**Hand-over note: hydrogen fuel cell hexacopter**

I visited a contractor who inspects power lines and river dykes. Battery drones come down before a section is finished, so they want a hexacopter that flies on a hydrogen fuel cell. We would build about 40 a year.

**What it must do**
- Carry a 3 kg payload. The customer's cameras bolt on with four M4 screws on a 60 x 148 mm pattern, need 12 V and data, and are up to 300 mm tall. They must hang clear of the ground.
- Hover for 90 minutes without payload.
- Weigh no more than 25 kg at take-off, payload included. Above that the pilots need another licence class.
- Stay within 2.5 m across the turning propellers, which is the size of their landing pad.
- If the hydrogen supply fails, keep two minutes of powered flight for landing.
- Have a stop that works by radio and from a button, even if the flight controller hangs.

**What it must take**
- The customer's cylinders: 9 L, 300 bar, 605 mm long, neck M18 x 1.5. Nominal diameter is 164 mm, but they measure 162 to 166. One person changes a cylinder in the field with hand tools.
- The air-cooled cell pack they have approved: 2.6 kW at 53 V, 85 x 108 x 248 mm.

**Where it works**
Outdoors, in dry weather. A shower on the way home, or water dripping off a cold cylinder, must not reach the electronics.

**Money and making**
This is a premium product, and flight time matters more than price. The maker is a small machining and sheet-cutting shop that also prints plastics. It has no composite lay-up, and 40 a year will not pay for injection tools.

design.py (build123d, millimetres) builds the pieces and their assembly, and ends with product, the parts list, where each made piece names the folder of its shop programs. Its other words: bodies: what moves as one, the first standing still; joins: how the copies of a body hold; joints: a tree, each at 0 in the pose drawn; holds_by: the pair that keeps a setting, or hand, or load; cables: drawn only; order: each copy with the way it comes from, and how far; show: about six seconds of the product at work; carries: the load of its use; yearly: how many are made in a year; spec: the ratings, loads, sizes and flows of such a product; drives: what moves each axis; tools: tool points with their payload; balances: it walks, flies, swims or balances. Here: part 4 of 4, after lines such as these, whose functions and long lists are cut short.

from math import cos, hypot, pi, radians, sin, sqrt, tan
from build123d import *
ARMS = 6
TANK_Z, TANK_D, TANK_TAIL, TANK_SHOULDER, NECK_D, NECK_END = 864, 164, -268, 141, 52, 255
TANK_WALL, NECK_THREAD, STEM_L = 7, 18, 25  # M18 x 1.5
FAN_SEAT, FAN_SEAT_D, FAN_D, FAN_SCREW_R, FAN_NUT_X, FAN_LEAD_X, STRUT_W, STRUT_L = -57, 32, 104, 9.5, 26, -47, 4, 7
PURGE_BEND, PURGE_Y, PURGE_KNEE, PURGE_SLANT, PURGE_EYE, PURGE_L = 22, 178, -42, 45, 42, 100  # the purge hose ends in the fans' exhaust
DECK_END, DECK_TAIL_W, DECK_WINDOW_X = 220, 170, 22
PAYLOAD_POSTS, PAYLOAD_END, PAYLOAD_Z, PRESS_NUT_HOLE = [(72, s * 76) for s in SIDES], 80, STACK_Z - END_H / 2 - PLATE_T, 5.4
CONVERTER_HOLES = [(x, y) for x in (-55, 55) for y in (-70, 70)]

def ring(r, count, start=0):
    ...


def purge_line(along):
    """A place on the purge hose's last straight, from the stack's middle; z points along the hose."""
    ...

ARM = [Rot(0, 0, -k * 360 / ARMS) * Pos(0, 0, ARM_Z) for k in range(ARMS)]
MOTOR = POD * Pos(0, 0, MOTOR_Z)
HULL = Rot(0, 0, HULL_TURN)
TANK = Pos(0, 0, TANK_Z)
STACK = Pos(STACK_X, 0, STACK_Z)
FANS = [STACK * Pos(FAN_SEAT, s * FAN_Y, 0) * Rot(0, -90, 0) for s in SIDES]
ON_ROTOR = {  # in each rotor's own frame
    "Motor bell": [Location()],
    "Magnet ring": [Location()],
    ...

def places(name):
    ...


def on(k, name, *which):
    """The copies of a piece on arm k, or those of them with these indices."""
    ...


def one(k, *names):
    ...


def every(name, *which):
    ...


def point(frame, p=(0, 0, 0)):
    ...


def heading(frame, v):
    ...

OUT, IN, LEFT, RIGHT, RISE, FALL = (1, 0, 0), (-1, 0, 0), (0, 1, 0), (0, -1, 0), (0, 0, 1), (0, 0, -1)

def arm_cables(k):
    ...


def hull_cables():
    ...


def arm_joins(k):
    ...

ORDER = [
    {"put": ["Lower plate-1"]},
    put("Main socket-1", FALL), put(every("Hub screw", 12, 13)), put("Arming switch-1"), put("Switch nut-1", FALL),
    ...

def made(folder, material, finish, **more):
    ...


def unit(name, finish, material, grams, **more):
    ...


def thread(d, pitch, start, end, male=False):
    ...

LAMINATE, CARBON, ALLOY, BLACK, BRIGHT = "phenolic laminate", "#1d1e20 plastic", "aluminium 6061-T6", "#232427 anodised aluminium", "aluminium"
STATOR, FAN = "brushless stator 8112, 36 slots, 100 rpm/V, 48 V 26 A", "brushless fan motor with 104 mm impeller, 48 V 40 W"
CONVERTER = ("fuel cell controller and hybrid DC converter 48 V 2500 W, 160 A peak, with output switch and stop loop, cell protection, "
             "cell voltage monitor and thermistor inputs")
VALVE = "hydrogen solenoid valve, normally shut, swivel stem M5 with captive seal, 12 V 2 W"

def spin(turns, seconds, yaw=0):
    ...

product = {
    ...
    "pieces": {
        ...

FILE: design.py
        "Gas valve": unit(VALVE, "stainless steel", "stainless steel", 35, threads=[thread(5, 0.8, (0, 0, 0), (-6, 0, 0), male=True)]),
        "Cable lug": unit("ring lug M5, 10 mm2", "copper", "copper", 5),
        "Lug screw": {"bought": "ISO7380 M5x10", "finish": "stainless steel"},
        "Lug nut": {"bought": "ISO7040 M5", "finish": "stainless steel"},
        "Terminal boot": unit("insulating boot for an M5 terminal", "black rubber", "rubber EPDM", 2.5),
        "Fan shroud": made("fan_shroud", "PA12", "#47484b plastic"),
        "Fan motor": unit(FAN, "#1a1a1c paint", "aluminium", 40, threads=[thread(3, 0.5, (*p, 0), (*p, 6.5)) for p in ring(FAN_SCREW_R, 2, 45)]),
        "Fan impeller": unit(FAN, "#141416 plastic", "PA6-GF30", 35, threads=[thread(5, 0.8, (0, 0, FAN_NUT_X), (0, 0, FAN_NUT_X + 5.5), male=True)]),
        "Spinner nut": {"bought": "DIN1587 M5", "finish": "brass"},
        "Fan screw": {"bought": "ISO7380 M3x8", "finish": "stainless steel"},
        "Side cover": made("side_cover", "PA12", "#1d1e20 plastic"),
        "Cover screw": {"bought": "ISO7380 M3x10", "finish": "blackened steel"},
        "Filter frame": made("filter_frame", "PA12", "#47484b plastic"),
        "Air filter": made("air_filter", "foam", "#3a3a3a foam"),
        "Filter grille": made("filter_grille", "PA12", "#47484b plastic"),
        "Grille screw": {"bought": "ISO7380 M4x10", "finish": "stainless steel"},
        "Stack floor": made("stack_floor", LAMINATE, CARBON),
        "Power deck": made("power_deck", LAMINATE, CARBON),
        "Case screw": {"bought": "ISO7380 M4x10", "finish": "stainless steel"},
        "Converter": unit(CONVERTER, "#2b2c2f paint", "aluminium", 750, threads=[thread(4, 0.7, (*p, 0), (*p, -10)) for p in CONVERTER_HOLES]),
        "Battery": unit("lithium polymer pack 6S 22.2 V 2600 mAh 60 C with thermistor", "#2c4f8f plastic", "lithium polymer", 426),
        "Battery fuse": unit("strip fuse 100 A 58 V in an insulating holder", "#1a1a1c plastic", "PA6", 8),
        "Strap": unit("hook-and-loop strap 20 mm", "black fabric", "fabric", 6, flexible=True),
        "Battery cover": made("battery_cover", "PA12", "#1d1e20 plastic"),
        "Stop receiver": unit("radio stop receiver, contact opens only on command, 12 V 0.5 W, with hand-held stop button", "#2a2a2c plastic", "ABS", 20),
    },
    "bodies": {"frame": ["Lower plate-1"],
               **{f"rotor {k + 1}": [copy for name in ON_ROTOR for copy in on(k, name)] for k in range(ARMS)},
               **{f"fan {i + 1}": every("Fan impeller", i) + every("Spinner nut", i) for i in (0, 1)}, "shut-off": ["Shut-off handle-1"]},
    "joints": [*[{"name": f"rotor {k + 1}", "type": "hinge", "on": "frame", "moves": f"rotor {k + 1}", "at": point(ARM[k] * MOTOR),
                  "axis": [0, 0, 1 if k % 2 else -1]} for k in range(ARMS)],
               *[{"name": f"fan {i + 1}", "type": "hinge", "on": "frame", "moves": f"fan {i + 1}", "at": point(HULL * FANS[i]),
                  "axis": heading(HULL, IN)} for i in (0, 1)],
               # a quarter turn between stops inside the regulator
               {"name": "shut-off", "type": "hinge", "on": "frame", "moves": "shut-off", "at": point(places("Shut-off handle")[0], (0, 0, 50)),
                "axis": heading(places("Shut-off handle")[0], RISE), "range": [-90, 0], "holds_by": ["Shut-off handle-1", "Regulator-1"]}],
    # 100 rpm/V gives 0.095 N m/A: 15 A rated, 26 A peak, 4,500 rpm on 45 V with no load; no gearing
    # the stack gives 2.64 kW; the converter loses 4%, and fans, valves and avionics take 90 W, which leaves 2.44 kW for the drives
    "drives": [*[{"joint": f"rotor {k + 1}", "by": [one(k, "Stator core"), one(k, "Magnet ring")], "rated": 1.4, "peak": 2.5, "speed": 27000}
                 for k in range(ARMS)],
               *[{"joint": f"fan {i}", "by": [f"Fan motor-{i}", f"Fan impeller-{i}"], "rated": 0.03, "peak": 0.06, "speed": 54000} for i in (1, 2)]],
    "tools": [{"on": "Stack floor-1", "at": point(HULL, (DECK_WINDOW_X, 0, PAYLOAD_Z)), "payload_kg": 3}],
    "balances": True,

    # Bolts have nylon-insert nuts; every other screw has a locking patch on its thread, which its standard's name leaves out
    "joins": [*[join for k in range(ARMS) for join in arm_joins(k)],
              *[[f"Dome lug-{i + 1}", f"Dome half-{i // 3 + 1}", "glue"] for i in range(ARMS)],
              # the knurled inserts are melted in
              *[[f"Insert-{i + 1}", f"Dome lug-{i + 1}", "press"] for i in range(ARMS)],
              *[[insert, "Fan shroud-1", "press"] for insert in every("Insert", 6, 7, 10, 11)],
              *[[insert, "Filter frame-1", "press"] for insert in every("Insert", 8, 9, 12, 13, 14, 15)],
              *[[liner, holder, "glue"] for liner, holder in zip(every("Liner"), every("Saddle") + every("Band"))],
              ["Fill cap-1", "Regulator-1", "press"], *[[boot, lug, "press"] for boot, lug in zip(every("Terminal boot"), every("Cable lug"))],
              # avionics and cable clips stick by foam tape
              *[[f"{name}-1", "Avionics tray-1", "glue"] for name in ("Flight controller", "Telemetry radio", "Receiver")],
              ["Cable clip-1", "Lower plate-1", "glue"], ["Cable clip-2", "Power deck-1", "glue"],
              # and so do the batteries' cover and the stop receiver
              ["Battery cover-1", "Power deck-1", "glue"], ["Stop receiver-1", "Power deck-1", "glue"],
              # the straps close by hook and loop
              *[[strap, pack, "tie"] for strap in every("Strap") for pack in every("Battery") + ["Power deck-1"]],
              ["Main plug-1", "Main socket-1", "press"], ["Hose-1", "Hose coupling-1", "press"], ["Hose-1", "Gas valve-1", "press"],
              ["Purge hose-1", "Gas valve-2", "press"],
              *[[clip, hose, "crimp"] for clip, hose in zip(every("Hose clip"), ("Hose-1", "Hose-1", "Purge hose-1"))],
              *[[probe, "Cell pack-1", "glue"] for probe in every("Stack thermistor")], *[[nut, "Stack floor-1", "press"] for nut in every("Payload nut")],
              *[[fuse, pack, "glue"] for fuse, pack in zip(every("Battery fuse"), every("Battery"))]],
    # Rails
    #   stack 53 V 50 A, 84 V with no load: collectors, 8 AWG leads, converter
    #   buffer 44 V, 106 A peak: two 6S packs, each with a 100 A fuse on its plus tab, 8 AWG leads, put in series in the converter;
    #     a balance and thermistor lead from each; at 92% of their charge the converter calls for a landing
    #   bus 44 to 50 V, 50 A steady, 156 A peak: the converter's output switch, 8 AWG leads, QS8 main plug, distribution board
    #   5 V 2 A: fused step-down on the distribution board, which rides through the blowing of an arm's fuse; ten-core lead, flight controller;
    #     a second 5 V comes from the converter in the serial lead
    #   12 V 2 A: converter, for the two gas valves, the transducer, the stop receiver and the payload's outlet
    # Loads and inputs
    #   each motor: three 14 AWG leads and MR60 plug from its controller board, whose shunt limits it to 26 A; no brake or encoder
    #   each controller board: 30 A fuse, XT60 at both ends of two 12 AWG leads, and a signal pair through the arm tube; throttle by the ten-core lead
    #   fans, supply valve (shut without power), purge valve: one lead each from the converter
    #   two stack thermistors and the cell voltage taps: one lead each to the converter, which sets the fans by them, and at 70 C or on a weak cell
    #     shuts the hydrogen off and calls for a landing on the buffer
    #   transducer and temperature probe: junction box, then one lead to the converter, which reports by a serial lead to the flight controller
    #   arming button, radio, receiver, two GNSS receivers with compasses: one lead each to the flight controller; a coaxial lead to each antenna
    # Stop
    #   the button's second pole, the receiver's kill channel and the stop receiver each have a lead to the converter's stop loop. Any of them
    #   opens the output switch, stops the fans and drops the supply valve, without the flight controller. While rotors turn, the pilot's
    #   kill switch and the hand-held button are the stops;
    #   the main plug only isolates the arms for work on the ground
    "cables": [*[cable for k in range(ARMS) for cable in arm_cables(k)], *hull_cables()],
    "order": ORDER,
    "show": [spin(1, 1.5), spin(4, 1.5), spin(9, 1.5, yaw=1), spin(15, 1.5)],
    "carries": [{"on": ["Stack floor-1"], "newtons": 30}],
    "spec": {"grams": 21700,
             "volts": 48, "watts": 2400, "run_hours": 1.4,  # hovering without payload; the need is 1.5
             "loads": [{"on": "Motor base-1", "newtons": 75, "way": [0, 0, 1], "at": point(ARM[0] * MOTOR)}],  # one rotor at full thrust
             "flows": [{"of": "hydrogen", "bar": 0.5, "in": point(HULL * TANK, (NECK_END - STEM_L + 2, 0, 0)),
                        "out": point(HULL * STACK, purge_line(PURGE_L - 2).origin)}]},
}
